Notes from my visit to a freight operator that supplies island clinics and survey camps. They want a VTOL fixed-wing cargo drone: boats take a day, and there are no runways. Crews of two fly, load and mend it themselves, so drives and wings must come off at a camp with hand tools.

What they need:
- 30 kg of payload, lashed down in a closed hold of at least 30 litres.
- 400 km in one sortie of up to 4 hours with that payload, and 3 minutes of hover in total.
- 55 kg empty, batteries included.
- Gusts to 2 g in flight, and 2.5 g landings on gravel or grass.
- Ready to fly, it stands in a shed bay 6 m wide, 3.5 m deep and 1.1 m high. Taken apart for their van, no piece may be longer than 3.3 m. Two people should have it together in 15 minutes.
- It flies and waits in rain and sea air; they ask for IPX4.
- Their chargers serve 89 V nominal, so any electric drive should run on that. Ordinary petrol is sold on every island.
- If one supply to the flight controls fails, it must still steer in pitch and roll. One button on the outside must stop every drive.

We expect to build 60 a year. It is a middle-priced product: they compare it with a boat charter, not with a helicopter, and they will buy spares for years.

For whoever picks this up: we are a small light-aircraft shop with machining, sheet metal, woodwork, plastics forming, printing, wet lay-up, bonding and paint, but no autoclave. The usual suppliers do castings, mouldings, extrusions, composites, tube, electronics and engines.

---

**Two jobs, two energy stores**

With 55 kg empty, 30 kg of payload and some 13 kg of fuel, it would fly at 98 kg. New aircraft gain weight, so I size the drives for 110 kg.

At a lift-to-drag ratio of 12, cruise takes 110 × 9.81 / 12 = 90 N. At 35 m/s that is 3.1 kW, or 4.5 kW at the shaft of a 70 % efficient propeller. Four hours need 18 kWh, which in lithium packs of 0.2 kWh/kg weighs 90 kg. So it cruises on petrol: at 0.5 kg/kWh it burns about 3 litres an hour, and an 18-litre tank lasts 6 hours. A bought 13 kW flat twin leaves power for climb and transition.

Hover needs about 25 kW, but only for minutes. Driving lift rotors from the engine would mean twice the engine, with shafts and gearboxes out along the wings. Tilting rotors would put a loaded pivot at every motor. I choose four fixed electric rotors and one pusher, and accept that the rotors are dead weight in cruise.

The rotors are 965 mm across, and the front pair carries 54 % of the weight, 293 N each. The ideal power is 3.7 kW; at 65 % efficiency it is 5.8 kW, or 15 N·m at about 3,700 rpm. A stator 120 mm across and 30 mm long gives that directly with 22 kPa of shear in its air gap: 2π × 0.06² × 0.03 × 22,000 = 15 N·m. No reducer is needed, and two 6003 bearings take the thrust. Full thrust is estimated at 1,690 N, 1.6 times the weight.

Two 12-cell packs in series give 89 V. With the engine in the tail, they go in the nose. That puts the loaded centre of gravity at an estimated 1,105 mm from the nose, ahead of the neutral point near 1,195. Tank and hold lie there too, so burning fuel or leaving the payload behind barely shifts it.

**Booms that rest on two wings**

A single wing with a tail fits 6 m, but its spar would cross the hold. Each boom would also stand out 683 mm ahead of it and behind it, so one rotor at full thrust would twist the wing with 423 × 0.683 = 289 N·m. Two wings in tandem leave the middle of the fuselage free and hold each boom near both ends. The boom then sees at most 398 N × 0.34 m = 136 N·m. A carbon box tube 20 × 40 × 1.5 mm has 1,745 mm³, so that is 78 MPa. The motors' clamp screws pass beside it, so nothing is drilled through it.

The motors hang under the booms, which keeps their wash off the booms. The price is ground clearance: the front blades' inner tips pass about 250 mm above the ground. Whether that is enough on gravel and grass must be tried; if not, the shed leaves 170 mm for longer legs.

Each wing slides on to a 25 mm and a 16 mm carbon tube that cross the fuselage. In a 2 g gust each front wing lifts about 590 N, centred 0.70 m outboard of its root plate. That is 410 N·m on a 25 × 3 tube of 1,022 mm³, or 400 MPa, if I ignore the booms' weight and the second tube. The rear tube has a 5 mm wall, because its wing is longer; it sees about 375 MPa. I count on 600 MPa from such tube, and want a proof load before I trust it.

The front legs are one bow of 8 mm 7075-T6. A 2.5 g landing puts 870 N on each foot, 325 mm outboard of the bolts. That is 283 N·m on 840 mm³ net of the bolt holes, or 337 MPa against a yield near 500. The lower fin is the third foot, with a carbon strut inside, so I save a leg.

The control surfaces are narrow. An inner elevon at 35 m/s needs about 750 Pa × 0.88 m × 0.05² m² × 0.3 = 0.5 N·m, and its servo is rated at 1.5.

**Skins that grow and spars that don't**

An aircraft has 37 skins, so we make 2,220 a year. Hand-laid, each would hold a mould for a shift, and bought prepreg doesn't suit the price. I form them from sheet instead. Petrol and exhaust reach the hull, deck and lower fin, so those are PPSU; the rest are polycarbonate. Walls are 1.0 to 1.7 mm. Forming asks for halves without undercuts, so the body splits at its widest line, with 1.5° of draft there, and the wings split at their edges. Control surfaces share the wings' tools.

Plastic skins can't carry the bending, so carbon tubes do. Over 30 K a 2.2 m polycarbonate skin grows about 4 mm and carbon hardly at all. Each spar is therefore bonded at its root only, and the ribs outboard of the joiners slide on it.

Most ribs, the frames and the floors are laser-cut birch plywood, which needs no tools and glues well. Ribs that pass bending from spar to joiner are 3 mm aluminium. Root blocks and saddles have bores at odd angles and servo pockets are deep boxes, so at 60 sets a year I sinter them in nylon. The tank is rotationally moulded.

**Leads, assembly and service**

Lift current runs from the packs through a covered panel with fuses and contactor, then inside the front wings to the booms. Keyed plugs mate as wings and booms go on. Two 7.4 V packs feed the controls: the left one elevators and ailerons, the right one elevons, rudder and throttle. The stop button has one contact for the lift contactor and another for ignition and fuel valve.

The fuel hose runs aft from a shut-off valve behind the tank, in grommets. The tank has its own drained bay under the payload tray.

In the shop, frames and floors go into the hull before the deck closes it, and the leads go into the wings before their upper skins. At the camp, both front wings go on, then both rear wings, then the booms; with one side alone it would tip over. A stand under the fuselage must hold it upright in any order. Eight screws lock the wings and eight hold the booms. Controllers and motors come out from below, and the engine module draws out aft.

**Against the note**

- Payload: 30 kg, on six lashing loops, whose twelve 2.9 mm screws in the plastic sills are still to be calculated. The hold has about 0.058 m² × 0.64 m = 37 litres, less its hatch bow, against 30: met. It isn't closed yet: no bulkhead parts it from the electrics ahead and behind, so the lashings must hold. Each end needs a bulkhead strong enough to stop the load if they don't.
- Range: 4 h × 35 m/s = 504 km against 400, on some 13 of 18 litres at 118 kg: met on estimated fuel burn and to be flown.
- Hover: 22 Ah × 0.8 / 280 A = 3.8 minutes at 110 kg. At the 118 kg that the second motors make of it, the current is 280 × (118 / 110)^1.5 = 311 A, which leaves 3.4 minutes, less what two propellers in one stream lose: to be tested.
- Empty mass: missed. I estimate 66 kg, and 109 kg at take-off. The formed skins are about 13 kg of that, so laminates would close only part of the gap. Can the operator accept at least 75 kg, which the second motors below make of it before their mounts and leads, the starter and the bulkheads are counted?
- 2 g gusts and 2.5 g landings: joiners and bow are calculated above for 110 kg, to be worked out again for the new mass and tested. The wings' spars, and the lower fin's strut under some 960 N, have no sum yet and need one.
- Size: met, at 5.10 m wide, 3.05 m long and 0.93 m high, in a bay of 6 × 3.5 × 1.1 m; the front wing tips reach ahead of the nose. The longest piece is the fuselage with its engine, 2.9 m of the 3.3 allowed: met.
- 15 minutes with two people, IPX4 and sea air: to be tested. The hatch has a foam seal, every bay drains, and plywood that faces a gap is painted.
- 89 V for the lift drive (2 × 44.4 V), ordinary petrol (with two-stroke oil mixed in), and wings and drives that come off with hand tools: met. The 7.4 V packs need a charger of their own.
- Split control supplies: either pack moves surfaces for both pitch and roll; how well is to be flown.
- One stop button: it cuts lift motors, ignition and fuel: met. But it lies 0.64 m ahead of the pusher, and must move to the nose, clear of turning propellers.
- Price: not costed, which has to be done before release.
- Spares: our own parts can be made again from the same tools. How long engine, motors and connectors stay on sale must be asked of their makers.

The extra mass also costs speed. With about 2 m² of wing and a lift coefficient of 1.05, it stalls near 29 m/s, so the rotors must help until about 32. Three rotors can't keep it level if one fails in hover. Each corner therefore needs a second motor, propeller and controller, on a fuse of their own, that can carry it alone. At 1.71, 0.21 and 0.33 kg they add at least 9 kg, which makes 118 kg at take-off and passes the 110 kg I size for, so loads, currents, stall speed and hover time must be worked out again. Full thrust draws 550 A through a 400 A fuse and a 500 A contactor, so it is for bursts, whose length needs testing. The autopilot must end each before the fuse melts and every rotor stops. There is no starter: an engine that stops in the air stays stopped, and the rotors land the aircraft. It needs an electric one, so that nobody starts it by hand at the propeller, and the stop button must cut that too.

**Open points**

- The model that follows doesn't have these changes yet.
- Release waits for second motors, burst limit, starter, bulkheads, stand and the button's new place, and for the costing, sums and tests named above.
- Empty mass waits for the operator's answer.

design.py (build123d, millimetres) builds the pieces and their assembly, and ends with product, the parts list, where each made piece names the folder of its shop programs. Its other words: bodies: what moves as one, the first standing still; joins: how the copies of a body hold; joints: a tree, each at 0 in the pose drawn; loops: pins that close a linkage; cables: drawn only; order: each copy with the way it comes from, and how far; show: about six seconds of the product at work; carries: the load of its use; yearly: how many are made in a year; spec: the ratings, loads, sizes and flows of such a product; drives: what moves each axis; tools: tool points with their payload; balances: it walks, flies, swims or balances. Part 1 of 6:

FILE: design.py
"""Tandem-wing VTOL cargo drone: four lift rotors on two booms, and a petrol pusher.

x runs along the span to the aircraft's left, y from the nose aft, z up from the floor.
"""

import math
from bisect import bisect
from collections import namedtuple
from functools import cache
from itertools import accumulate

from build123d import *


# ---------------------------------------------------------------- skins
# Hull, deck and lower fin, which petrol, oil and exhaust reach, are PPSU, an aircraft sheet that bears fuel and 180 C; the others are polycarbonate
WING_WALL, BODY_WALL, HATCH_WALL, BOOM_WALL = 1.2, 1.7, 1.25, 1  # the hatch carries no load, and the booms are fairings round their spars
TAPE_W, TAPE_T = 20, 0.4  # glass tape backs the long seams, so that both skins lap on to it
BOND = 0.1  # glue line between a skin and what is bonded into it
TAPER_BOND = 0.02  # the same at the tight edge of a square-cut rib, where the skins close in on it
SEAM = 1.2  # gap where a skin ends against another
DRAFT = math.tan(math.radians(1.5))
RIM = 0.09  # half the glue line between two skins
PAST = 0.5  # a lofted half reaches so far past its parting plane

# ---------------------------------------------------------------- fuselage
WAIST = 500  # height of the widest line: hull below, hatch and deck above
NOSE_END, HATCH_END, TAIL_END = 76, 1740, 2566
FULL = {1: 2.3, -1: 2.7}  # how square the section is above and below the waist
# y, half width, height above the waist, depth below it
BODY_ROWS = [(30, 87, 28, 91), (60, 106, 46, 106), (100, 126, 69, 123), (150, 143, 92, 139), (300, 171, 143, 169), (500, 189, 182, 189), (750, 199, 202, 198), (1000, 201, 201, 198),
             (1300, 196, 185, 190), (1600, 179, 156, 169), (1900, 152, 125, 143), (2200, 129, 104, 122), (2400, 115, 95, 111), (2600, 98, 87, 100)]
# y, half width, height above and depth below the widest line, and that line's height
NOSE_ROWS = [(0, 10, 6, 8, 466), (4, 33, 16, 26, 469), (14, 58, 25, 51, 477), (30, 80, 31, 77, 488), (52, 100, 41, 99, 497)]

# ---------------------------------------------------------------- wings and fins
# rows: place along the span, leading edge, trailing edge, thickness. above: share of the thickness over the chord plane.
Wing = namedtuple("Wing", "rows above height incidence dihedral")
THICKEST = 0.35  # of the chord
TRAILING = 1.1  # half the thickness of a trailing edge
FRONT_SPAN, REAR_SPAN = 3533, 5100
FRONT = Wing(rows=((100, 128, 985, 146), (200, 153, 820, 112), (300, 161, 619, 79), (400, 153, 464, 54), (520, 133, 396, 43), (700, 90, 338, 39), (1042, 8, 226, 35), (1400, -77, 108, 30), (1710, -151, 8, 26)),
              above=0.62, height=490, incidence=4.75, dihedral=-3.5)
REAR = Wing(rows=((85, 1660, 2425, 172), (200, 1757, 2322, 99), (300, 1838, 2283, 71), (420, 1891, 2260, 57), (600, 1928, 2234, 47), (800, 1954, 2219, 42), (1042, 1974, 2222, 39), (1700, 2029, 2240, 32), (2440, 2094, 2258, 24)),
              above=0.62, height=577, incidence=2.5, dihedral=0.7)  # set so that it cruises with its surfaces level
FIN_ROOT = Wing(rows=((570, 1560, 2562, 58), (625, 1860, 2568, 45), (662, 2075, 2577, 36), (678, 2175, 2582, 33), (695, 2228, 2587, 31)),
              above=0.5, height=0, incidence=0, dihedral=90)
FIN = Wing(rows=((678, 2175, 2582, 33), (695, 2228, 2587, 31), (722, 2278, 2595, 29), (797, 2360, 2621, 24), (859, 2434, 2650, 19), (890, 2486, 2668, 15)),
              above=0.5, height=0, incidence=0, dihedral=90)
SKEG = Wing(rows=((30, 2438, 2560, 22), (90, 2378, 2560, 26), (250, 2265, 2560, 40), (420, 2130, 2560, 50)), above=0.5, height=0, incidence=0, dihedral=90)  # the lower fin
FIN_JOINT, FIN_SEAM = 685, 0.4  # its height, and half its width
# Tips: where the skins end, then rows of span, leading edge, trailing edge, thickness and rise.
TIP_AT = {FRONT: 1645, REAR: 2400, FIN: 880, SKEG: 40}
TIP_ROWS = {FRONT: [(1668, -139, 21, 26, 0), (1694, -131, 13, 24, 2), (1717, -110, 6, 20, 6), (1738, -79, 0, 15, 10), (1757, -38, -4, 9, 13), (FRONT_SPAN / 2 + 2.5, -14, -6, 4, 14)],
            REAR: [(2440, 2095, 2258, 23, 1), (2482, 2110, 2259, 20, 5), (2517, 2143, 2261, 15, 10), (2539, 2194, 2263, 9, 14), (REAR_SPAN / 2, 2252, 2265, 4, 17)],
            FIN: [(893, 2492, 2670, 14, 0), (906, 2523, 2678, 12, 0), (917, 2563, 2686, 9, 0), (925, 2610, 2692, 6, 0), (930, 2675, 2696, 4, 0)],
            SKEG: [(26, 2442, 2560, 22, 0), (12, 2454, 2560, 21, 0), (0, 2466, 2558, 18, 0)]}

# ---------------------------------------------------------------- booms and rotors
BOOM_X, BOOM_Z, BOOM_ROLL = 1042, 500, 3  # the booms lean their tops inward, and the rotors with them
BOOM_FULL = 3.2
# y, half width, top, bottom
BOOM_ROWS = [(2, 7, 453, 439), (10, 15, 460, 432), (30, 22, 468, 422), (95, 28, 479, 404), (190, 31, 488, 388), (300, 32, 497, 368), (482, 32, 506, 345), (600, 32, 512, 366), (750, 32, 517, 400),
             (950, 32, 520, 422), (1200, 32, 519, 429), (1450, 32, 513, 421), (1650, 32, 505, 398), (1848, 32, 498, 375), (1960, 32, 510, 394), (2050, 31, 515, 420), (2110, 27, 510, 444), (2150, 19, 508, 464), (2160, 12, 504, 472)]
PODS = {"front": (482, 334), "rear": (1848, 372)}  # y of the rotor's axis, z of the pod's rim
POD_R, POD_SKIRT, POD_DOME, POD_BLEND = 66, 24, 62, 8
FRONT_SCREWS, REAR_SCREWS = (95, 188), (2016, 2135)  # y of the M5 screws that hold a boom
BUSH_D, BUSH_FLANGE, BUSH_T, BOOM_INSERT_L, LIMITER_L = 8, 13, 1, 9, 12  # each screw draws a steel limiter on to a flanged insert, and squeezes no nylon
BOOM_PLUG_Y, BOOM_PLUG, BOOM_PLUG_Z = 141, (24, 50), (411, 438, 449)  # the connector between front wing and boom: its foot, mating face and shoulder
BOOM_PLUG_HEAD, PLUG_FLOAT = (44, 26, 23), 2
BOOM_SPAR, BOOM_SPAR_Y, BOOM_SPAR_Z, SPAR_SOCKET = (20, 40, 1.5), (200, 2052), 433, 48  # width, height and wall; its ends; its underside; how deep it lies in a saddle
ROUTED_R = 6  # inside corners of the boom's openings
FRONT_CUT_END, REAR_LIP = 238, 1986  # the boom is cut away over the front wing up to here, and laps the rear wing's nose up to here
BOOM_FORMERS, BOOM_LANE_Z = {"front": 600, "middle": 1000, "rear": 1450}, 485
BOOM_TAPES = {"back": (260, 1960), "belly": (570, 1625)}
PILLAR_PITCH, PILLAR_D, PILLAR_THREAD, SPAR_CLAMP_T = 35, 12, 14, 4
MOTOR_PLATE_D, MOTOR_PLATE_T, MOTOR_SUNK = 96, 5, 3  # the motor's base lies so far inside the pod, and its bell stays clear of the rim as the spar twists
PILLAR_LENGTH = {end: BOOM_SPAR_Z - SPAR_CLAMP_T - rim - MOTOR_SUNK - MOTOR_PLATE_T for end, (_, rim) in PODS.items()}
MOTOR_D, MOTOR_H, MOTOR_PCD, PROP_PCD, PHASE_R = 132, 54, 80, 30, 53
STATOR_D, STATOR_H, BELL_END = 120, 30, 6  # 22 kPa of shear in the air gap gives the rated 15 N m
MOTOR_BEARING, BEARING_SEATS = (35, 17, 10), (2, 36)  # 6003
CLAMP_T = 3
LIFT_PROP_D, LIFT_HUB, LIFT_ANGLE = 965, 12, 16
# share of the radius, chord, pitch angle, thickness, lead of the chord's middle
LIFT_BLADE = [(0.03, 36, 4, 11, 0), (0.12, 35, 12, 10, 1), (0.22, 48, 19, 9, 6), (0.33, 66, 18, 8, 11), (0.46, 75, 15, 7, 10), (0.7, 63, 11, 5, 5), (0.88, 45, 9, 3, 2), (0.97, 29, 8, 2, 0), (1, 13, 8, 1.5, 0)]
ESC_Y = {"front": 340, "rear": 1706}
ESC_L, ESC_W, ESC_H, ESC_PITCH, ESC_LUG, ESC_TRAY_T = 100, 42, 28, 112, 5, 6

# ---------------------------------------------------------------- inside the wings
RIB_T, WEB_T, SHEAR_T = 3, 4, 1.5
# A spar is bonded into its root block alone. Ribs and hard point slide on it, because the skins grow with heat and it doesn't.
SPAR_LINE = {FRONT: ((236, 277), (1600, -72), 3.6), REAR: ((204, 2040), (1950, 2108), 4)}  # two points in plan, and the height
SPAR_TUBES = {FRONT: ((26, 18.1, 238, 1150), (18, 15, 1070, 1600)), REAR: ((32, 26.1, 206, 1130), (26, 22, 1040, 2360))}  # outside, bore, from, to
SPAR_TIP = {FRONT: 14, REAR: 12}  # the outer tube tapers to this
# x of the root block's mouth and of the lock screws; the root block's web, its y from and to; the main and the drag tube
Joiners, Tube = namedtuple("Joiners", "mouth lock web tubes"), namedtuple("Tube", "y z d wall reach")
JOINERS = {FRONT: Joiners(226, 255, (232, 205, 470), (Tube(312, 442, 25, 3, 446), Tube(405, 442, 16, 2, 348))),
           REAR: Joiners(194, 222, (200, 1905, 2200), (Tube(2002, 500, 25, 5, 598), Tube(2153, 486, 16, 2, 338)))}
JOINER_CHAMFER, SPACER_CHAMFER, LEAD_IN = 0.8, 0.5, 1
SLEEVE_WALL, SLIDE, SLEEVE_END = 1.5, 0.2, 2  # all sleeves are bonded with master joiners in them, which sets their pitch
# The fuselage's sleeves reach into the root blocks. A lock screw's tip drops behind a ring on the sleeve's end, however the joiner lies.
RING_L, RING_WALL, LOCK_SEAT, LOCK_RECESS = 10, 3, 14, 20
RING_FROM = 2.5 + SLIDE  # outboard of the screw's axis
SLEEVE_JOINT = 13  # and here the fuselage's sleeve butts on the wing's
INSERT_D, INSERT_L = 6, 8
RIBS = {FRONT: dict(zip("ABCDEFG", (340, 438, 486.5, 760, 939.5, 1250, 1580))), REAR: dict(zip("ABCDEFGH", (316.5, 494.5, 590, 860, 1250, 1700, 1930, 2343.5)))}
# The ribs that pass a wing's bending from its spar to the joiners are aluminium, anodised against the carbon; grommets line their cable holes.
ROOT_RIBS = {wing: {k: x for k, x in ribs.items() if x < JOINERS[wing].tubes[0][-1]} for wing, ribs in RIBS.items()}
GROMMET_WALL = 1.5
# the cables' way along a wing: x, y, z; and its diameter
LANE = {FRONT: ([(234, 360, 21), (280, 342, 25), (340, 286, 23), (438, 268, 11), (486.5, 251, 7), (760, 182, 4), (939.5, 148, 4)], 23),
        REAR: ([(202, 2096, -5), (316.5, 2088, 2), (494.5, 2093, 4), (590, 2097, 4), (860, 2104, 4), (1042, 2108, 4), (1250, 2114, 4)], 10)}
SOCKETS = {FRONT: (358, 464, 36, 126, 182, 212), REAR: (2098, 481, 16, 108, 141, 172)}  # y, z, diameter; x of the back, the mouth and the plug's back
# Each plug is screwed to two posts of its root block and mates as the wing slides home; the wing's lock screws keep it mated.
PLUG_DEPTH, PLUG_GAP, PLUG_FLANGE_T, PLUG_POST_D, SOCKET_STEP = 14, 0.5, 3, 10, 2
HARD_POINT_X, TIP_PLUG = (1026, 1066), 18
# Webs of the skins' own sheet tie them together beside the spar, keep them smooth to 2.3 g, and set the ribs' stations.
# For each end: x, and how far it lies aft of the spar's axis.
SHEAR_WEBS = {FRONT: {"inner": ((RIBS[FRONT]["B"] + 2, 18.5), (HARD_POINT_X[0] - 0.5, 18.5)), "outer": ((HARD_POINT_X[1] + 0.5, 18.5), (RIBS[FRONT]["G"] - 2, 12))},
              REAR: {"inner": ((RIBS[REAR]["C"] + 2, -20.5), (HARD_POINT_X[0] - 0.5, -20.5)), "aft": ((RIBS[REAR]["C"] + 2, 28), (HARD_POINT_X[0] - 0.5, 28)),
                     "outer": ((HARD_POINT_X[1] + 0.5, -20.5), (RIBS[REAR]["H"] - 2, -10))}}

# ---------------------------------------------------------------- control surfaces
# the hinge line's ends in plan, its height, the places of hinges and servo as shares of its length, and the gap at the surface's ends; two hinges flank each horn
Surface = namedtuple("Surface", "wing inner outer z hinges servo end_gap")
ELEVATOR = Surface(FRONT, (492, 365), (934, 215), 2.5, (0.06, 0.25, 0.35, 0.92), 0.305, 3.5)
ELEVON = Surface(REAR, (320, 2196), (1196, 2176), 1.5, (0.04, 0.26, 0.49, 0.555, 0.76, 0.96), 0.525, 1.5)
AILERON = Surface(REAR, (1198, 2176), (2340, 2217), 1.5, (0.025, 0.3, 0.34, 0.55, 0.75, 0.96), 0.32, 1.5)
RUDDER = Surface(FIN, (622, 2365), (876, 2570), 0, (0.1, 0.39, 0.53, 0.88), 0.46, 3.5)
SURFACES = (ELEVATOR, ELEVON, AILERON)  # of one side
THROW, HINGE_PIN, HINGE_STEM = 20, 4, 11
HINGE_WEBS = {-1: 15, 1: 3}  # from the hinge line to the fixed web ahead, and to the surface's spar behind
# A surface's skins reach forward past its hinges and meet the fixed skins, flush, in a hairline. As it turns, one of them dips under the fixed skin's lip.
LIP, LIP_PLAY = 10, 0.4  # how far ahead of the hinge line the lip ends, and the room under it
SERVO_AHEAD, SERVO_ARM, SERVO_HALF, LINK_SIDE = 55, 22, 7.5, 4.1
SERVO_LUGS, SERVO_WEDGE = ((-45, 9), (2, 21)), 0.3  # the wedge under the rudder's servo, at its thin end
SERVO_BAY = (-50, 8, -10, 28)  # x and y of the pocket, about the servo's arm
LINK_BALL_D, LINK_BALL_W = 5.5, 5.2
HORN_ROOT, HORN_T, HORN_EYE, PUSHROD = 15, 4, (-8.5, -18), 35

# ---------------------------------------------------------------- fins
FIN_POST_D = 10
STRUT_D, STRUT_TOP, KEEL_TOP = 14, 586, 428  # the tail stands on a tube round the rear post
STRUT_SLEEVE_D, STRUT_SLEEVE_Z = 18, (140, 520)  # a second tube doubles it where it is bent most
SKEG_DRAIN_Y, SKEG_DRAIN_D = 2442, 4  # rain that runs into the lower fin's root leaves through its shoe
FIN_POSTS = ((2300, 285, 700), (2470, 10, 618))  # y, from z, to z
FIN_RIBS = {"A": (SKEG, 120), "B": (SKEG, 300), "C": (FIN_ROOT, 682), "D": (FIN, 689), "E": (FIN, 835), "F": (FIN_ROOT, 616.5)}
FIN_FLOOR_FROM, RUDDER_LEAD_Y = 2270, 2326  # where the rib under the rudder begins; the servo's lead goes down here
TIP_BLUNT = 3  # the fin's cap would run out to a feather edge at its swept nose, and is cut back so far

# ---------------------------------------------------------------- inside the fuselage
FRAME_T, FLOOR_T, RING, SILL_W, FIREWALL_T = 6, 4, 28, 24, 9
# Balance: the engine is in the tail, so all four packs lie in the nose. The centre of gravity is then at y = 1115 empty, cables included, and 1105 with
# full tank and payload, ahead of the neutral point at 1195 and close to the rotors' middle at 1165.
FRAMES = {"A": (270, 408), "B": (446, WAIST), "C": (796, WAIST), "D": (1420, WAIST), "E": (1743, 446), "F": (2191, 412), "G": (2406, 480)}  # y of the aft face, top of the web
FLOORS = {"battery": ("B", "C", 354), "tank": ("C", "D", 365), "avionics": ("D", "E", 440)}  # between frames, z of the top
NOSE_FLOOR, NOSE_FLOOR_Z = (104, 296), FRAMES["A"][1] + FLOOR_T
FIREWALL_Y, SHELF_Z, SILL_FROM, SILL_PILOT = TAIL_END - 2, 471, 100, 2.4
ROOT_PLATE_X, SIDE_PLATE_X = 131, (155, 115)
ROOT_TENON_Z, ROOT_TENON_H, ROOT_CHEEK = 445, 46, 12  # a tenon takes each root plate's lift into the first frame: its middle and height, and the wood inboard of its mortise
TAIL_PILLARS, TAIL_PILLAR_AF, KEEL_SCREW = ((60, 558), (-60, 558), (44, 416), (-44, 416)), 10, (0, 419)  # x and z of the power module's screws
# The pillars only pull and push. Their aft ends are bonded into keel and tail bow, which pass weight and engine torque into the shell, and keep them from turning.
TAIL_BOW_Y, TAIL_BOW_W, PILLAR_LOBE = 2540, 14, 15
SHELF_W, SHELF_TAB, SHELF_TAB_X = 180, 24, 30
SEAL_W, SEAL_H, SEAL_SQUEEZE = 3, 6, 0.85
SEAL_RUN = SILL_FROM, FRAMES["E"][0] - FRAME_T - SEAL_H  # along the sills, between the two beads that cross the body
DRAIN_X, BAY_VENT_D, HOSE_D, HOSE_BORE = -24, 16, 8, 5
HOSE_X, HOSE_Y, COUPLING_D = 40, 1390, 14  # behind the tank: the fuelling hose goes down on the left, the breather on the right, the feed to its valve between them
VALVE_PITCH, VALVE_FOOT, TEE_NUT = 38, 3, (5.5, 3.5, 13, 1)  # two M4 screws hold the fuel valve's foot on tee nuts under the floor: their barrel and flange, across and high
HATCH_BOWS = {"A": 520, "B": 1290, "C": 1700}
PAYLOAD_TRAY, PAYLOAD_Y, POWER_PANEL = (FRAMES["C"][0] - FRAME_T - 4, FRAMES["D"][0] + 4), 1105, (297, FRAMES["B"][0])
GASKET_T, TRAY_Z, LOOP_YS, LOOP_PITCH, LOOP_T = 2, WAIST + 1.4, (830, 1105, 1380), 40, 1.5
SIDE_LANE = (170, 474, 13)  # x, z, diameter of the cables' way past the tank
BATTERY, BATTERY_YS, BATTERY_POLES = (200, 91, 128), (156.5, 249.5), (55, -26, 12, 14)  # the poles' x and y on a pack, their diameter and height
POLE_PLUG, POLE_BARREL = (22, 22), (17, 40, 13)  # diameter and height; its crimp barrel's diameter, reach and height
TANK, TANK_Y, TANK_WALL, TANK_R, TANK_DRAFT, SUMP = (320, 560, 120), 1084, 3, 35, 2, (110, 150, 40)
FILLER_D, CAP_D, FILTER, FILTER_Y = 60, 53.8, (16, 24), 48
NIPPLE_PITCH, NIPPLE_REACH, NIPPLE_Z, NIPPLE_L = 16, 45, 8, 8
CAP_DEEP, DIP_DEEP = 7, TANK[2] + SUMP[2] - TANK_WALL - 5  # below the tank's top: the cap's underside, and the ends of level probe and dip hose
VENT_VALVE, VENT_SPIGOT, VENT_PIPE_L = (18, 20), (8, 7), 50  # diameters and lengths; how far the pipe stands off the belly
PROBE_Y, PROBE_D, PROBE_HEAD = -17, 6, (16, 10)
STRAP_W, STRAP_T, TANK_STRAP_PITCH, TANK_STRAP_X = 25, 1.5, 220, 134
# Every lift-current joint is bolt, conical washer, copper and the brass insert of a stand-off insulator. The panel carries no contact force, and nothing under it is live.
BAR_Y, BAR_PITCH, BAR_W, BAR_T, BAR_R = {"plus": 423, "minus": 345}, 42, 20, 3, 3
FUSE_PITCH, FUSE_TAB = {6: 51, 8: 61}, {6: 16, 8: 20}  # by their bolts: the branch fuses, the main fuse
INSULATOR_AF, INSULATOR_H, INSULATOR_THREAD = {6: 15, 8: 17}, 25, 10
LUG_T, LUG_REACH, LUG_H = 3, 20, 18
SWITCHGEAR_X, MAIN_FUSE_Y, SENSOR_Y, SWITCHGEAR_FOOT, SENSOR_PITCH = -104, 313, 346, 3, 50
CONTACTOR_D, CONTACTOR_H, CONTACTOR_PITCH, TERMINAL_PITCH, TERMINAL_L = 58, 58, 68, 27, 14  # its height is that of the terminals' faces
BAR_DROP = 38  # from the contactor's axis to where a bar steps down
BAR_COVER, BAR_COVER_WALL = (((-140, 74), (298, 444), 54), ((-140, -58), (362, 444), 78)), 1.5  # x, y and height of the cover, and of its hood over the contactor
BAR_COVER_BOLTS = ((-146, 400), (80, 372))
BOARD_AT, BOARD, BOARD_T, BOARD_PITCH, BOARD_POST = (0, 1515), (140, 100), 1.6, (130, 90), 10
# plugs on the board: x, y
BOARD_PLUGS = {"left pack": (58, -22), "right pack": (-58, -22), "front left": (24, -42), "front right": (-24, -42), "valve": (50, -42), "contactor": (-50, -42), "sensor": (0, -42),
               "rear left": (24, 42), "rear right": (-24, 42), "throttle": (0, 42), "ignition": (50, 42), "lift stop": (61, 30), "engine stop": (50, 30), "autopilot": (-52, 30),
               "reserve": (0, -4), "level": (0, -31), "heads": (38, 30), "rudder": (-50, 42)}
AUTOPILOT_AT, RADIO_AT, SMALL_PACK_AT, GNSS_AT = (-80, 1630), (100, 1660), (39, 516), ((0, 1620), (0, 1690))
IGNITION_AT, AIRSPEED_Z, AIRSPEED_WAY = (48, 2446), 362, (24, 390)
# width, length, height and corner radius of bought boxes
CASES = {"autopilot": (44, 84, 22, 6), "radio": (50, 72, 20, 4), "small pack": (76, 132, 46, 4), "receiver": (56, 56, 16, 24), "ignition": (74, 60, 28, 4), "airspeed": (28, 20, 14, 2),
         "sensor": (38, 20, 46, 3), "valve": (26, 26, 40, 4)}

# ---------------------------------------------------------------- outside fittings
LATCH_Y, LATCH_Z, KEEPER_Z, LATCH_PITCH, LATCH_BASE = 978, 536, 486, 28, 1.2
LATCH_W, LATCH_L, LATCH_H, LATCH_BACK_R, LEVER_W, KEEPER_ENDS = 38, 68, 5, 290, 18, (-12, 5)  # a flat rectangular case, its back curved to the flank; the keeper carries it on below the seam
PITOT_Y, PITOT_Z = 38, 543
STOP_AT, STOP_D, STOP_HEAD = (2177, 62), 8, (10, 22, 1.5)  # y and x of the stop button on the deck; its stem; its oblong bezel
PANEL_NUTS = {STOP_D: (11, 3), COUPLING_D: (17, 4)}  # thin nuts of 1 mm pitch: across the flats, and height
GEAR_Y, GEAR_Z, GEAR_T, GEAR_KNEE, GEAR_ANGLE, GEAR_R = 362, 316, 8, 131, 55, 64
GEAR_LEG = (GEAR_Z - GEAR_T) / math.sin(math.radians(GEAR_ANGLE))  # along its underside, from knee to floor
GEAR_HEEL_R, GEAR_TOE = 48, 40  # each leg turns out into a flat foot: the inner radius, and the length from the leg's line, the least that the brake bends
GEAR_W, GEAR_FOOT_W, GEAR_FOOT_L = 74, 50, 50  # a leg tapers from its knee to its foot
GEAR_EDGE = 0.4  # its cut edges are broken so far
GEAR_MIDDLE = ((92, 70), (GEAR_W, 96))  # the bow is wider round its bolts: width, and x
GEAR_BOLTS, GEAR_BLOCK_TOP = (110, 32), 370
GEAR_LIMITER_D, GEAR_PLATE = 10, (22, 60, 4)  # the bolts clamp bow, limiters and plates, all metal; the plates spread a 3 g landing over the block at 7 MPa

# ---------------------------------------------------------------- engine
THROTTLE_SLEEVE = (6, 3.1, 205.8)  # a carbon tube from link to link, with a stud bonded into each end: its first mode lies far above the engine's 125 Hz
THROTTLE_SWING = 4  # the engine's torque turns it on its buffers, and carries the rod so far round the crank at the firewall
ENGINE_Y, ENGINE_Z, ENGINE_BOLTS, ENGINE_PLATE = 2610, 492, (72, 112), 6
BUFFER_H, BUFFER_AF, BUFFER_PLATE, STANDOFF_AF, WASHER_T = 20, 21, 3, 14, 1.6
FUEL_NIPPLE_X, HEAD_X, HEAD_SENSOR_Z, HEAD_SENSOR = 16, 133, -20, (6, 9)  # a sensor's thread length, and how far it stands out
SHROUD, SHROUD_X, SHROUD_WALL = (78, 96, 9), (68, 116), 1  # round each cylinder's fins: length, height and corner radius; from and to
HEAD_COVER, CYLINDER_FOOT = (70, 80, 14), (62, 70, 6)
SHIELD_T, SHIELD_EDGE, SHIELD_GAP, SILENCER_FROM = 0.5, 0.15, 3, -24  # the heat shield, how far its rim is broken, the air behind it, and where the silencers begin on the engine
STANDOFF_L = ENGINE_Y - FIREWALL_Y - BUFFER_H
PUSHER_Y, PUSHER_D, PUSHER_HUB, PUSHER_ANGLE, PUSHER_PCD = 2816, 711, 26, 42, 34  # 28 inches
PUSHER_BLADE = [(0.04, 46, 5, 24, 0), (0.15, 46, 30, 17, 0), (0.3, 48, 36, 10, 0), (0.5, 43, 25, 7, 0), (0.75, 34, 17, 5, 0), (0.95, 25, 13, 3, 0), (1, 22, 13, 2, 0)]
SPINNER_D, SPINNER_BOSS, CRANK_POST, LENGTH = 104, 10, 70, 2905
THROTTLE_X, THROTTLE_SERVO, THROTTLE_SHAFT, THROTTLE_LEVER, THROTTLE_ROD, THROTTLE_THROW = -66, (2425, 456), (2665, 418), 16, 30, 37


# ================================================================ surfaces, by numbers
def along(rows, at):
    """The columns of rows at a value of the first, on curves that never overshoot."""
    k = min(max(bisect([r[0] for r in rows], at) - 1, 0), len(rows) - 2)
    step = rows[k + 1][0] - rows[k][0]
    t = (at - rows[k][0]) / step

    def slope(j, i):
        spans = [(rows[m + 1][0] - rows[m][0], rows[m + 1][i] - rows[m][i]) for m in (max(j - 1, 0), min(j, len(rows) - 2))]
        (h0, p), (h1, q) = [(h, rise / h) for h, rise in spans]
        return 3 * (h0 + h1) / ((h0 + 2 * h1) / p + (2 * h0 + h1) / q) if p * q > 0 else 0

    return [(1 + 2 * t) * (1 - t) ** 2 * rows[k][i] + t * (1 - t) ** 2 * step * slope(k, i) + t * t * (3 - 2 * t) * rows[k + 1][i] + t * t * (t - 1) * step * slope(k + 1, i) for i in range(1, len(rows[0]))]


def inside(outline, at, s, inset):
    """Point s (0 to 1, clockwise) of the outline at a station, moved in by inset square to the surface."""
    point = outline(at, s)
    way = outline(at, min(s + 0.002, 1)) - outline(at, max(s - 0.002, 0))
    out = 1j * way / abs(way)
    flare = ((outline(at + 0.5, s) - outline(at - 0.5, s)) * out.conjugate()).real
    return point - out * inset * math.hypot(1, flare)


def arch(s, half, high, full):
    """Half a full oval, from (-half, 0) over (0, high) to (half, 0), with draft at both feet."""
    c, n = -math.cos(math.pi * s), abs(math.sin(math.pi * s))
    r = (abs(c) ** full + n ** full) ** (-1 / full)
    return complex((half - DRAFT * high * r * n) * r * c, high * r * n)


def fullness(wing, side):
    return 2 if side > 0 and wing.above > 0.5 else 2.3


def aerofoil(u, high, full):
    """Height over the chord plane at u of the chord."""
    if u < THICKEST:
        return high * (1 - (1 - max(u, 0) / THICKEST) ** full) ** (1 / full)
    s = (u - THICKEST) / (1 - THICKEST)
    return TRAILING + (high - TRAILING) * (1 - 1.5 * s * s + 0.5 * s ** 3)


def wing_z(wing, side, x, y, inset=0):
    """z of the upper (side 1) or lower (-1) surface in the wing's frame, moved in by inset."""
    def high(x, y):
        le, te, thick = along(wing.rows, x)
        return aerofoil((y - le) / (te - le), thick * (wing.above if side > 0 else 1 - wing.above), fullness(wing, side))

    if not inset:
        return side * high(x, y)
    downhill = complex(high(x - 0.05, y) - high(x + 0.05, y), high(x, y - 0.05) - high(x, y + 0.05))
    rim = [(inset * math.sin(a) * downhill / (abs(downhill) or 1), inset * math.cos(a)) for a in steps(0, 1.5, 10)]
    return side * min(high(x + way.real, y + way.imag) - drop for way, drop in rim)


def body_outline(side):
    def outline(y, s):
        half, above, below = along(BODY_ROWS, y)
        return arch(s, half, above if side > 0 else below, FULL[side])

    return outline


def body_x(y, z, inset=0):
    """Half the fuselage's width at y and z, moved in by inset."""
    side = 1 if z > WAIST else -1
    s = crossing(lambda s: inside(body_outline(side), y, s, inset).imag < abs(z - WAIST), 0.5, 1)
    return inside(body_outline(side), y, s, inset).real


def body_z(side, x, y):
    """Height of the fuselage's top (side 1) or belly (-1) at x and y."""
    return WAIST + side * body_outline(side)(y, crossing(lambda s: body_outline(side)(y, s).real > abs(x), 0.5, 1)).imag


def on_body(y, z):
    """A frame on the fuselage's left side: z out of the skin, y aft."""
    point, aft, up = (Vector(body_x(*p), *p) for p in ((y, z), (y + 1, z), (y, z + 0.2)))
    out = (aft - point).cross(up - point).normalized()
    return Plane(point, (aft - point).cross(out), out).location


def in_body(point, margin):
    half, above, below = along(BODY_ROWS, point.Y)
    side, rise = (1 if point.Z > WAIST else -1), abs(point.Z - WAIST)
    return (abs(point.X) / (half - DRAFT * rise + margin)) ** FULL[side] + (rise / ((above if side > 0 else below) + margin)) ** FULL[side] < 1


def boom_outline(y, s):
    """Half the boom's section: z, and the width from its middle plane."""
    half, top, bottom = along(BOOM_ROWS, y)
    return arch(s, (top - bottom) / 2, half, BOOM_FULL) + (top + bottom) / 2


def boom_x(y, z):
    half, top, bottom = along(BOOM_ROWS, y)
    return half * max(1 - abs((2 * z - top - bottom) / (top - bottom)) ** BOOM_FULL, 0) ** (1 / BOOM_FULL)


def crossing(is_past, low, high):
    """Where is_past turns true between low and high."""
    for _ in range(24):
        low, high = (low, (low + high) / 2) if is_past((low + high) / 2) else ((low + high) / 2, high)
    return high


def steps(first, last, count):
    return [first + (last - first) * k / count for k in range(count + 1)]


def stations(rows, count=30):
    """Places for a loft's sections, closer where the rows change fast."""
    fine = [(at, *(1.5 * size for size in along(rows, at))) for at in steps(rows[0][0], rows[-1][0], 1200)]
    run = [0, *accumulate(math.dist(a, b) for a, b in zip(fine, fine[1:]))]
    spots = [(min(bisect(run, s), len(run) - 1), s) for s in steps(0, run[-1], count)]
    return [fine[k][0] - (fine[k][0] - fine[k - 1][0]) * (run[k] - s) / (run[k] - run[k - 1]) for k, s in spots]


def wing_place(wing):
    """The frame of a left wing or a fin: x along the span, y aft, z off the chord plane."""
    return Pos(0, 0, wing.height) * Rot(-wing.incidence, 0, 0) * Rot(0, -wing.dihedral, 0)


BOOM_PLACE = Pos(BOOM_X, 0, BOOM_Z) * Rot(0, -BOOM_ROLL, 0) * Pos(0, 0, -BOOM_Z)


def opposite(place):
    """The same place on the right side."""
    plane = Plane(place)
    o, x, z = plane.origin, plane.x_dir, plane.z_dir
    return Plane((-o.X, o.Y, o.Z), (x.X, -x.Y, -x.Z), (-z.X, z.Y, z.Z)).location


def both(*places):
    """Places on the left, then their opposites."""
    return [*places, *map(opposite, places)]


def spot(place, *point):
    return (place * Pos(*point)).position


# ================================================================ surfaces, as solids
def curve(points):
    return Edge.make_spline([Vector(p) for p in points], parameters=list(range(len(points))))


def closed(*runs):
    """A face bounded by runs of points: a curve through each run, a line from each to the next."""
    edges = []
    for run, following in zip(runs, (*runs[1:], runs[0])):
        if len(run) > 1:
            edges.append(curve(run))
        if (Vector(run[-1]) - Vector(following[0])).length > 1e-6:
            edges.append(Edge.make_line(run[-1], following[0]))
    return Face(Wire(edges))


def keep_box(x=(-4000, 4000), y=(-4000, 4000), z=(-4000, 4000)):
    """A box between bounds, to trim a piece to."""
    (x0, x1), (y0, y1), (z0, z1) = map(sorted, (x, y, z))
    return Solid.make_box(x1 - x0, y1 - y0, z1 - z0, Plane((x0, y0, z0)))


def chord_shares(wing, side):
    return [(1 - math.cos(s * math.pi / 2)) ** (fullness(wing, side) / 2) for s in steps(0, 1, 14)]


def wing_run(wing, side, x, inset=0):
    """Points of a wing's surface at x, from the leading to the trailing edge."""
    (le, te, _), before, after = (along(wing.rows, x + dx) for dx in (0, -0.5, 0.5))
    last = crossing(lambda y: side * wing_z(wing, side, x, y, inset) < RIM, (le + te) / 2, te) if inset else te + 2  # the trailing edge is trimmed afterwards
    first = le + inset * math.hypot(1, after[0] - before[0])
    ys = [first + u * (last - first) for u in chord_shares(wing, side)]
    return [(x, first, side * RIM), *((x, y, wing_z(wing, side, x, y, inset)) for y in ys[1:-1]), (x, last, side * RIM if inset else wing_z(wing, side, x, last))]


def wing_stations(wing):
    return stations(wing.rows, 48 if wing in (FRONT, REAR) else 30)


@cache
def wing_shell(wing, side):
    """The whole upper or lower skin of a wing, before it is trimmed."""
    outsides = [wing_run(wing, side, x) for x in wing_stations(wing)]
    with BuildPart() as shell:
        loft([closed(run, [(*run[-1][:2], side * RIM)], wing_run(wing, side, run[0][0], WING_WALL)[::-1]) for run in outsides])
    return shell.part


def arch_run(outline, at, inset=0, past=PAST):
    points = [inside(outline, at, s, inset) for s in steps(0, 1, 16)]
    return [complex(points[0].real, -past), *points[1:-1], complex(points[-1].real, -past)]


def body_run(side, y, inset=0, past=PAST):
    return [(p.real, y, WAIST + side * p.imag) for p in arch_run(body_outline(side), y, inset, past)]


def body_stations():
    return stations(BODY_ROWS, 48)


@cache
def body_shell(side, wall):
    """The fuselage's skin above or below its waist."""
    with BuildPart() as shell:
        loft([closed(body_run(side, y), body_run(side, y, wall)[::-1]) for y in body_stations()])
    return shell.part


def belly(first, last, inset, side=-1):
    """A length of the lower fuselage as a solid, or (side 1) of the upper."""
    with BuildPart() as solid:
        loft([closed(body_run(side, y, inset)) for y in steps(first, last, 5)])
    return solid.part


def boom_run(y, inset=0, past=PAST, side=1):
    return [(side * p.imag, y, p.real) for p in arch_run(boom_outline, y, inset, past)]


def boom_stations(inset):
    ys = stations(BOOM_ROWS, 60)
    return [ys[0] + inset + (y - ys[0]) * (1 - 2 * inset / (ys[-1] - ys[0])) for y in ys]


def pod_profile(rim, inset):
    with BuildSketch(Plane.XZ) as profile:
        with BuildLine():
            r, shoulder = POD_R - inset, rim + POD_SKIRT
            EllipticalCenterArc((0, shoulder), r, POD_DOME - inset, start_angle=0, arc_size=90)
            Polyline((0, shoulder + POD_DOME - inset), (0, rim - 50 - inset), (r, rim - 14 - inset), (r, shoulder))
        make_face()
    return profile.sketch


@cache
def pod(rim, inset=0):
    """A motor pod about z, running on below its rim."""
    with BuildPart() as solid:
        revolve(pod_profile(rim, inset), Axis.Z)
    return solid.part


def boom_bar(inset):
    """The +x half of a boom as a solid; with inset, the room inside it."""
    with BuildPart() as half:
        loft([closed(boom_run(y, inset, PAST * (1 + bool(inset)))) for y in boom_stations(inset)])
    return half.part


def boom_half(inset, first):
    """From x = first on, with the pods blended in."""
    with BuildPart() as half:
        add(boom_bar(inset))
        for y, rim in PODS.values():
            add(Pos(0, y, 0) * Rot(0, 0, 180) * pod(rim, inset))
        add(keep_box(x=(first, 100)), mode=Mode.INTERSECT)
        flank = half.faces().filter_by(GeomType.BSPLINE).sort_by(SortBy.AREA)[-1]
        fillet([edge for edge in flank.edges() if edge.center().X > 1 and any(abs(edge.center().Y - y) < POD_R + 1 for y, _ in PODS.values())], POD_BLEND + inset)
    return half.part


def boom_room(first, last):
    """A length of the room inside a boom, less the glue line."""
    with BuildPart() as room:
        loft([closed(boom_run(y, BOOM_WALL + BOND, 0), boom_run(y, BOOM_WALL + BOND, 0, -1)[::-1]) for y in steps(first, last, 8)])
    return room.part


def seam_tape(halves, places, wall, wide=TAPE_W):
    """A tape inside a seam. halves(at, inset) gives both skins' runs at a place, each from the seam on."""
    def run(at, inset):
        one, other = ([curve(half).position_at(length, PositionMode.LENGTH) for length in steps(0, wide / 2, 4)] for half in halves(at, inset))
        return [*one[:0:-1], (one[0] + other[0]) / 2, *other[1:]]

    with BuildPart() as tape:
        loft([closed(run(at, wall + BOND), run(at, wall + BOND + TAPE_T)[::-1]) for at in places])
    return tape.part


def rod(start, end, d):
    """A cylinder from one point to another."""
    way = Vector(end) - Vector(start)
    return Solid.make_cylinder(d / 2, way.length, Plane(start, z_dir=way))


def mirrored(piece):
    with BuildPart() as other:
        add(mirror(piece, Plane.YZ, mode=Mode.PRIVATE))
    return other.part


def aimed(start, toward, across=(1, 0, 0)):
    """A frame at start whose z points toward a second point."""
    return Plane(start, across, Vector(toward) - Vector(start)).location


def grid(pitch_x, pitch_y):
    return [(sx * pitch_x / 2, sy * pitch_y / 2) for sx in (1, -1) for sy in (1, -1)]


def circle_of(diameter, count, start=0):
    return [(diameter / 2 * math.cos(a), diameter / 2 * math.sin(a)) for a in (math.radians(start + 360 * k / count) for k in range(count))]


FROM_ZERO, TO_ZERO = (Align.CENTER, Align.CENTER, Align.MIN), (Align.CENTER, Align.CENTER, Align.MAX)
DOWN, TO_LEFT, FORWARD, AFT = Rot(180, 0, 0), Rot(0, 90, 0), Rot(90, 0, 0), Rot(-90, 0, 0)  # where a piece's z points


# ================================================================ wings: where things lie
def spar_point(wing, x):
    (x0, y0), (x1, y1), z = SPAR_LINE[wing]
    return Vector(x, y0 + (x - x0) * (y1 - y0) / (x1 - x0), z)


def spar_d(wing, x):
    (inner, *_, joint), (outer, *_, end) = SPAR_TUBES[wing]
    return inner if x < joint else outer + (SPAR_TIP[wing] - outer) * (x - joint) / (end - joint)


def shear_web_ends(wing, name):
    return [complex(x, spar_point(wing, x).Y + aft) for x, aft in SHEAR_WEBS[wing][name]]


def shear_web_place(wing, name):
    """In the wing's frame: x along the web."""
    start, end = shear_web_ends(wing, name)
    return Pos(start.real, start.imag, 0) * Rot(0, 0, math.degrees(math.atan2((end - start).imag, (end - start).real)))


def joiner_point(wing, x, tube, up=0):
    """A point on a joiner's axis, or above it, in the wing's frame."""
    return spot(wing_place(wing).inverse(), x, tube.y, tube.z + up)


def plug_screw_ys(wing):
    y, _, d, *_ = SOCKETS[wing]
    return [y + way * (d + PLUG_POST_D + 4) / 2 for way in (-1, 1)]


def boom_point(wing, y, z):
    """A point of the boom's middle plane, in the wing's frame."""
    return spot(wing_place(wing).inverse() * BOOM_PLACE, 0, y, z)


@cache
def boom_to_wing(wing):
    return Plane(BOOM_PLACE.inverse() * wing_place(wing))


def over_wing(wing, side, x, y, z):
    """How far a point in the boom's frame lies above a wing's surface."""
    point = boom_to_wing(wing).to_local_coords(Vector(x, y, z))
    return point.Z - wing_z(wing, side, point.X, point.Y)


def wing_level(wing, side, x, y):
    """z of a wing's surface in the boom's frame."""
    return crossing(lambda z: over_wing(wing, side, x, y, z) > 0, 300, 600)


def bush_level(wing, y):
    """z at which a boom screw's limiter stands on its insert, in the boom's frame."""
    return round(wing_level(wing, 1 if wing is FRONT else -1, 0, y), 1)


def surfaces_of(wing):
    return [RUDDER] if wing in (FIN_ROOT, FIN) else [surface for surface in SURFACES if surface.wing is wing]


def wing_at(surface, x):
    """The rudder's foot lies in the dorsal fairing."""
    return FIN_ROOT if surface is RUDDER and x < FIN_JOINT else surface.wing


def hinge_length(surface):
    return math.dist(surface.inner, surface.outer)


def hinge_place(surface):
    """In the wing's frame: x along the hinge line."""
    (x0, y0), (x1, y1) = surface.inner, surface.outer
    return Pos(x0, y0, surface.z) * Rot(0, 0, math.degrees(math.atan2(y1 - y0, x1 - x0)))


def hinge_y(surface, x, aft):
    """y at x of a line that runs so far aft of the hinge line."""
    (x0, y0), (x1, y1) = surface.inner, surface.outer
    return y0 + ((x - x0) * (y1 - y0) + aft * hinge_length(surface)) / (x1 - x0)


def skin_z(surface, side, x, y, inset=0):
    """wing_z in the hinge's frame."""
    point = spot(hinge_place(surface), x, y, 0)
    return wing_z(wing_at(surface, point.X), side, point.X, point.Y, inset) - surface.z


def cove_y(surface, *xs):
    """y at which what lies ahead of a surface ends against the fixed web."""
    return min(hinge_y(surface, x, -HINGE_WEBS[-1] - WEB_T) for x in xs) - BOND


def hinge_gap(surface, side, x):
    """The hairline at x, 1.2 to 2.6 wide: at both ends just so wide that the surface's skin clears the lip."""
    def least(at):
        def radius(ahead, inset):
            return math.hypot(ahead, wing_z(wing_at(surface, at), side, at, hinge_y(surface, at, -ahead), inset) - surface.z)

        return round(crossing(lambda gap: radius(LIP - gap, 0) < radius(LIP, WING_WALL) - LIP_PLAY, 0, LIP), 1)

    x0, x1 = surface.inner[0], surface.outer[0]
    return least(x0) + (least(x1) - least(x0)) * (x - x0) / (x1 - x0)


def horn_side(surface):
    """Linkages lie under the wings. The rudder's is laid out on the left like them, and fitted on the right."""
    return 1 if surface is RUDDER else -1


@cache
def servo_place(surface):
    """In the hinge's frame: the servo lies on the lower skin, its arm hanging through the cover."""
    x, y, (x0, x1, y0, y1) = surface.servo * hinge_length(surface), -SERVO_AHEAD, SERVO_BAY
    slope = (skin_z(surface, -1, x, y + y1) - skin_z(surface, -1, x, y + y0)) / (y1 - y0)
    floor = max(skin_z(surface, -1, x + dx, y + dy - slope * SERVO_HALF, WING_WALL + BOND) - slope * (dy - slope * SERVO_HALF) for dx in (x0 - 6, x1 + 6) for dy in (y0 - 6, y1 + 6))
    return Pos(x, y, floor + SERVO_WEDGE * (surface is RUDDER) + SERVO_HALF * math.hypot(1, slope)) * Rot(math.degrees(math.atan(slope)), 0, 0)


@cache
def horn_place(surface):
    """In the hinge's frame: where the horn stands in the lower skin, against the back of the surface's spar."""
    x, y = surface.servo * hinge_length(surface), HINGE_WEBS[1] + WEB_T + BOND
    return Pos(x + (3 - HORN_T) / 2, y, round(skin_z(surface, -1, x, y), 1))


# The parts of a linkage, placed in the aircraft.
Linkage = namedtuple("Linkage", "axis servo arm_pin horn_pin")


def linkage(surface):
    frame = wing_place(surface.wing) * hinge_place(surface)
    servo = frame * servo_place(surface)
    return Linkage(frame, servo, servo * Pos(LINK_SIDE, 0, -SERVO_ARM), frame * horn_place(surface) * Pos(LINK_SIDE + (HORN_T - 3) / 2, *HORN_EYE))


def throttle_linkage():
    """Laid out on the left like the others; it is fitted on the right."""
    servo, shaft = Pos(-THROTTLE_X, *THROTTLE_SERVO), Pos(-THROTTLE_X, *THROTTLE_SHAFT)
    return Linkage(shaft, servo, servo * Pos(LINK_SIDE, 0, -SERVO_ARM), shaft * Pos(LINK_SIDE, 0, THROTTLE_LEVER))


def link_end(pin, other):
    return aimed(pin.position, other.position, Plane(pin).x_dir)

# ================================================================ wings: skins
def root_run(wing, side):
    """In plan, the line along which a skin ends against the fuselage."""
    place, first, last = Plane(wing_place(wing)), wing.rows[0][0], wing.rows[-1][0]

    def at(u):
        def plan(x):
            le, te, _ = along(wing.rows, x)
            return x, le + u * (te - le)

        def buried(x):
            points = [place.from_local_coords((*plan(x), wing_z(wing, side, *plan(x), inset) if u else 0)) for inset in (0, WING_WALL)]
            return any(in_body(Vector(p.X, p.Y, min(p.Z, WAIST)) if wing in JOINERS and p.Y < HATCH_END + 30 else p, SEAM) for p in points)  # the hatch lifts out between the wings

        return plan(crossing(buried, first, last) if wing is SKEG else crossing(lambda x: not buried(x), first, min(first + 200, last)))

    run = [at(u) for u in (0.015, 0.06, 0.13, 0.22, 0.33, 0.45, 0.58, 0.72, 0.86, 1)]
    (x0, y0), (x1, y1) = run[0], at(0)
    return [(min(x0, x1) if wing is SKEG else max(x0, x1), min(y0, y1) - 14), *run]


def trailing_run(wing, first, last):
    return [(x, along(wing.rows, x)[1]) for x in steps(first, last, max(round(abs(last - first) / 22), 3))]


def skin_plan(wing, side):
    """What the router leaves of a skin, seen from above."""
    tip = {FIN_ROOT: FIN_JOINT + 5, SKEG: TIP_AT[SKEG] - 5}.get(wing) or TIP_AT[wing] + 5
    ahead = min(row[1] for row in wing.rows) - 20
    root = [(FIN_JOINT - 5, hinge_y(RUDDER, FIN_JOINT - 5, -LIP))] if wing is FIN else root_run(wing, side)
    moving = surfaces_of(wing)
    if wing is SKEG:
        edge = [trailing_run(wing, root[-1][0], tip)]
    elif wing is FIN:
        edge = [[(tip, hinge_y(RUDDER, tip, -LIP))]]
    elif wing is FIN_ROOT:
        foot = RUDDER.inner[0] - RUDDER.end_gap
        edge = [trailing_run(wing, root[-1][0], foot), *([(x, hinge_y(RUDDER, x, -LIP))] for x in (foot, tip))]
    else:
        x0, x1 = moving[0].inner[0] - moving[0].end_gap, moving[-1].outer[0] + moving[-1].end_gap
        cove = [(moving[0], x0), *((surface, surface.inner[0]) for surface in moving[1:]), (moving[-1], x1)]
        edge = [trailing_run(wing, root[-1][0], x0), *([(x, hinge_y(surface, x, -LIP))] for surface, x in cove), trailing_run(wing, x1, tip)]
    with BuildSketch() as plan:
        add(closed(root, *edge, [(tip, ahead)], [(root[0][0], ahead)]))
        for tube in JOINERS[wing].tubes if wing in JOINERS and side > 0 else ():  # over the lock screws
            up = crossing(lambda up: (p := joiner_point(wing, JOINERS[wing].lock, tube, up)).Z > wing_z(wing, 1, p.X, p.Y), 0, 120)
            with Locations(tuple(joiner_point(wing, JOINERS[wing].lock, tube, up))[:2]):
                RectangleRounded(LOCK_RECESS + 2, LOCK_RECESS + 2, 4, mode=Mode.SUBTRACT)
        holes = {(FRONT, 1): (FRONT_SCREWS, BUSH_D + 1), (REAR, 1): (REAR_SCREWS, 12), (REAR, -1): (REAR_SCREWS, BUSH_D + 1)}
        ys, d = holes.get((wing, side), ((), 0))
        for y in ys:  # at the boom
            with Locations(tuple(boom_point(wing, y, wing_level(wing, side, 0, y)))[:2]):
                Circle(d / 2, mode=Mode.SUBTRACT)
        if wing is FRONT and side > 0:
            with Locations(tuple(boom_point(wing, BOOM_PLUG_Y, BOOM_PLUG_Z[1]))[:2]):
                SlotOverall(BOOM_PLUG[1] + 6, BOOM_PLUG[0] + 4, rotation=90, mode=Mode.SUBTRACT)
        for surface in (each for each in moving if each.wing is wing and side == horn_side(each)):  # servo bays
            x0, x1, y0, y1 = SERVO_BAY
            centre = spot(hinge_place(surface) * servo_place(surface), (x0 + x1) / 2, (y0 + y1) / 2, -SERVO_HALF)
            with Locations((centre.X, centre.Y)):
                RectangleRounded(x1 - x0 + 5, y1 - y0 + 5, 3, rotation=hinge_place(surface).orientation.Z, mode=Mode.SUBTRACT)
    return plan.sketch


def surface_plan(surface, side, wing=None):
    """wing: the one whose tool forms the skin. The fin's joint runs on across the rudder."""
    x0, x1 = surface.inner[0], surface.outer[0]
    x0, x1 = {FIN_ROOT: (x0, FIN_JOINT - FIN_SEAM), FIN: (FIN_JOINT + FIN_SEAM, x1)}.get(wing, (x0, x1))
    with BuildSketch() as plan:
        add(closed(trailing_run(wing or surface.wing, x0, x1), *([(x, hinge_y(surface, x, hinge_gap(surface, side, x) - LIP))] for x in (x1, x0))))
        if side == horn_side(surface) and wing is not FIN_ROOT:  # the horn's slot
            with Locations(tuple(spot(hinge_place(surface) * horn_place(surface), 0, HORN_ROOT / 2, 0))[:2]):
                SlotCenterToCenter(HORN_ROOT, HORN_T + BOND, rotation=hinge_place(surface).orientation.Z + 90, mode=Mode.SUBTRACT)
    return plan.sketch


def trimmed(wing, side, plan, span):
    with BuildPart() as skin:
        add(wing_shell(wing, side))
        extrude(Pos(0, 0, -150) * plan, 300, dir=(0, 0, 1), mode=Mode.INTERSECT)
        add(keep_box(x=span), mode=Mode.INTERSECT)
    return skin.part


@cache
def wing_skin(wing, side):
    span = {FIN_ROOT: (0, FIN_JOINT - FIN_SEAM), FIN: (FIN_JOINT + FIN_SEAM, TIP_AT[FIN]), SKEG: (TIP_AT[SKEG], WAIST)}.get(wing) or (0, TIP_AT[wing])
    return trimmed(wing, side, skin_plan(wing, side), span)


@cache
def surface_skin(surface, side, wing=None):
    """A control surface's skin carries the wing's shape on."""
    return trimmed(wing or surface.wing, side, surface_plan(surface, side, wing), (0, REAR_SPAN))


@cache
def nose_tape(wing):
    """Inside the leading edge, ahead of the ribs."""
    places = [x for x in wing_stations(wing) if JOINERS[wing].web[0] < x < TIP_AT[wing]]
    return seam_tape(lambda x, inset: [wing_run(wing, side, x, inset) for side in (1, -1)], places, WING_WALL)


# ================================================================ wings: ribs, blocks and tips
def room_runs(wing, xs, inset, first=None, last=None):
    """Upper and lower edge (y, z) of what fits between the skins at all of xs."""
    def z(side, y):
        return side * min(side * wing_z(wing, side, x, y, inset) for x in xs)

    le, te, _ = along(wing.rows, xs[0])
    thickest = le + THICKEST * (te - le)
    first = first or crossing(lambda y: z(1, y) - z(-1, y) > 0.55 * (z(1, thickest) - z(-1, thickest)), le - 20, thickest)
    last = last or crossing(lambda y: z(1, y) - z(-1, y) < 4, thickest, te)
    ys = [first + (last - first) * s ** 1.5 for s in steps(0.05, 1, 14)]
    ys = [first + (y - ys[0]) * (last - first) / (last - ys[0]) for y in ys]
    return [(y, z(1, y)) for y in ys], [(y, z(-1, y)) for y in ys[::-1]]


def wing_room(wing, xs, first=None, last=None, inset=WING_WALL + BOND):
    """The room between the skins, lofted through xs."""
    with BuildPart() as room:
        loft([closed(*([(x, *p) for p in run] for run in room_runs(wing, [x], inset, first, last))) for x in xs])
    return room.part


def rib_holes(wing, x):
    """y, z, half length and half height of the holes for what passes through a rib."""
    if wing not in SPAR_LINE:
        rear = FIN_POST_D if wing is not SKEG else STRUT_SLEEVE_D if x > STRUT_SLEEVE_Z[0] else STRUT_D
        ways = *FIN_POSTS, (RUDDER_LEAD_Y, WAIST, FIN_POSTS[0][2])
        return [(y, 0, d / 2, d / 2) for (y, low, high), d in zip(ways, (FIN_POST_D, rear, HOSE_HOLE)) if low < x < high]
    centre, r = spar_point(wing, x), spar_d(wing, x) / 2
    sweep = abs(spar_point(wing, x + 1).Y - centre.Y)
    holes = [(centre.Y, centre.Z, r * math.hypot(1, sweep) + RIB_T / 2 * sweep + BOND, r + BOND)]
    for tube in JOINERS[wing].tubes:
        if x < tube.reach:
            at = joiner_point(wing, crossing(lambda along_joiner: joiner_point(wing, along_joiner, tube).X > x, 0, 700), tube)
            holes.append((at.Y, at.Z, *[tube.d / 2 + SLEEVE_WALL + BOND / 2 + RIB_T / 2 * abs(math.sin(math.radians(wing.dihedral)))] * 2))
    way, d = LANE[wing]
    r = d / 2 + GROMMET_WALL * (x in ROOT_RIBS[wing].values())
    return holes + [(y, z, r, r) for at, y, z in way if at == x]


def halving(own, other, slope):
    """Width of the slot in a plate that another one crosses at a slope."""
    return other * math.hypot(1, slope) + own * abs(slope) + 2 * BOND


def rib_slots(wing, x):
    """y and width of the slots that the shear webs drop into, down to the spar's axis."""
    ends = [shear_web_ends(wing, name) for name in SHEAR_WEBS.get(wing, ())]
    lines = [(start, (end - start).imag / (end - start).real) for start, end in ends if start.real < x < end.real]
    return [(start.imag + slope * (x - start.real), halving(RIB_T, SHEAR_T, slope)) for start, slope in lines]


def rib(wing, x):
    """Lies about x = 0, so that both wings take it."""
    faces, floor = (x - RIB_T / 2, x + RIB_T / 2), (wing, x) == FIN_RIBS["F"]  # it shuts the fairing against rain
    cove = [cove_y(surface, *faces) for surface in surfaces_of(wing) if surface.inner[0] < x < surface.outer[0]]
    upper, lower = room_runs(wing, faces, WING_WALL + BOND, FIN_FLOOR_FROM if floor else None, min(cove, default=None))
    holes, slots = rib_holes(wing, x), rib_slots(wing, x)
    with BuildPart() as plate:
        with BuildSketch(Plane.YZ):
            add(closed(upper, lower))
            for y in steps(upper[0][0], upper[-1][0], 40):  # lightening holes, where there is room
                top, bottom = (wing_z(wing, side, x, y, WING_WALL) for side in (1, -1))
                r = round(0.28 * (top - bottom))
                if r > 3 and not floor and upper[0][0] + 2 * r + 6 < y < upper[-1][0] - r - 8 and all(abs(y - hole[0]) > r + hole[2] + 7 for hole in holes) and all(abs(y - at) > r + 7 for at, _ in slots):
                    holes.append((y, (top + bottom) / 2, r, r))
            for y, z, half_length, half_height in holes:
                with Locations((y, z)):
                    Circle(half_length, mode=Mode.SUBTRACT) if half_length == half_height else Ellipse(half_length, half_height, mode=Mode.SUBTRACT)
            for y, wide in slots:
                with Locations((y, SPAR_LINE[wing][2])):
                    Rectangle(wide, 60, align=(Align.CENTER, Align.MIN), mode=Mode.SUBTRACT)
        extrude(amount=RIB_T / 2, both=True)
    return plate.part


def shear_web(wing, name):
    """Halved over the ribs that it crosses, and bonded to both skins. Lies about y = 0."""
    start, end = shear_web_ends(wing, name)
    way = (end - start) / abs(end - start)

    def z(side, at):
        faces = [start + way * complex(at, dy) for dy in (-SHEAR_T / 2, SHEAR_T / 2)]
        return side * min(side * wing_z(wing, side, p.real, p.imag, WING_WALL + BOND) for p in faces)

    with BuildPart() as strip:
        with BuildSketch(Plane.XZ):
            add(closed(*([(at, z(side, at)) for at in steps(0, abs(end - start), 24)[::side]] for side in (1, -1))))
            with Locations(*[((x - start.real) / way.real, SPAR_LINE[wing][2] + 2 * BOND) for x in RIBS[wing].values() if start.real < x < end.real]):
                Rectangle(halving(SHEAR_T, RIB_T, way.imag / way.real), 60, align=(Align.CENTER, Align.MAX), mode=Mode.SUBTRACT)
        extrude(amount=SHEAR_T / 2, both=True)
    return strip.part
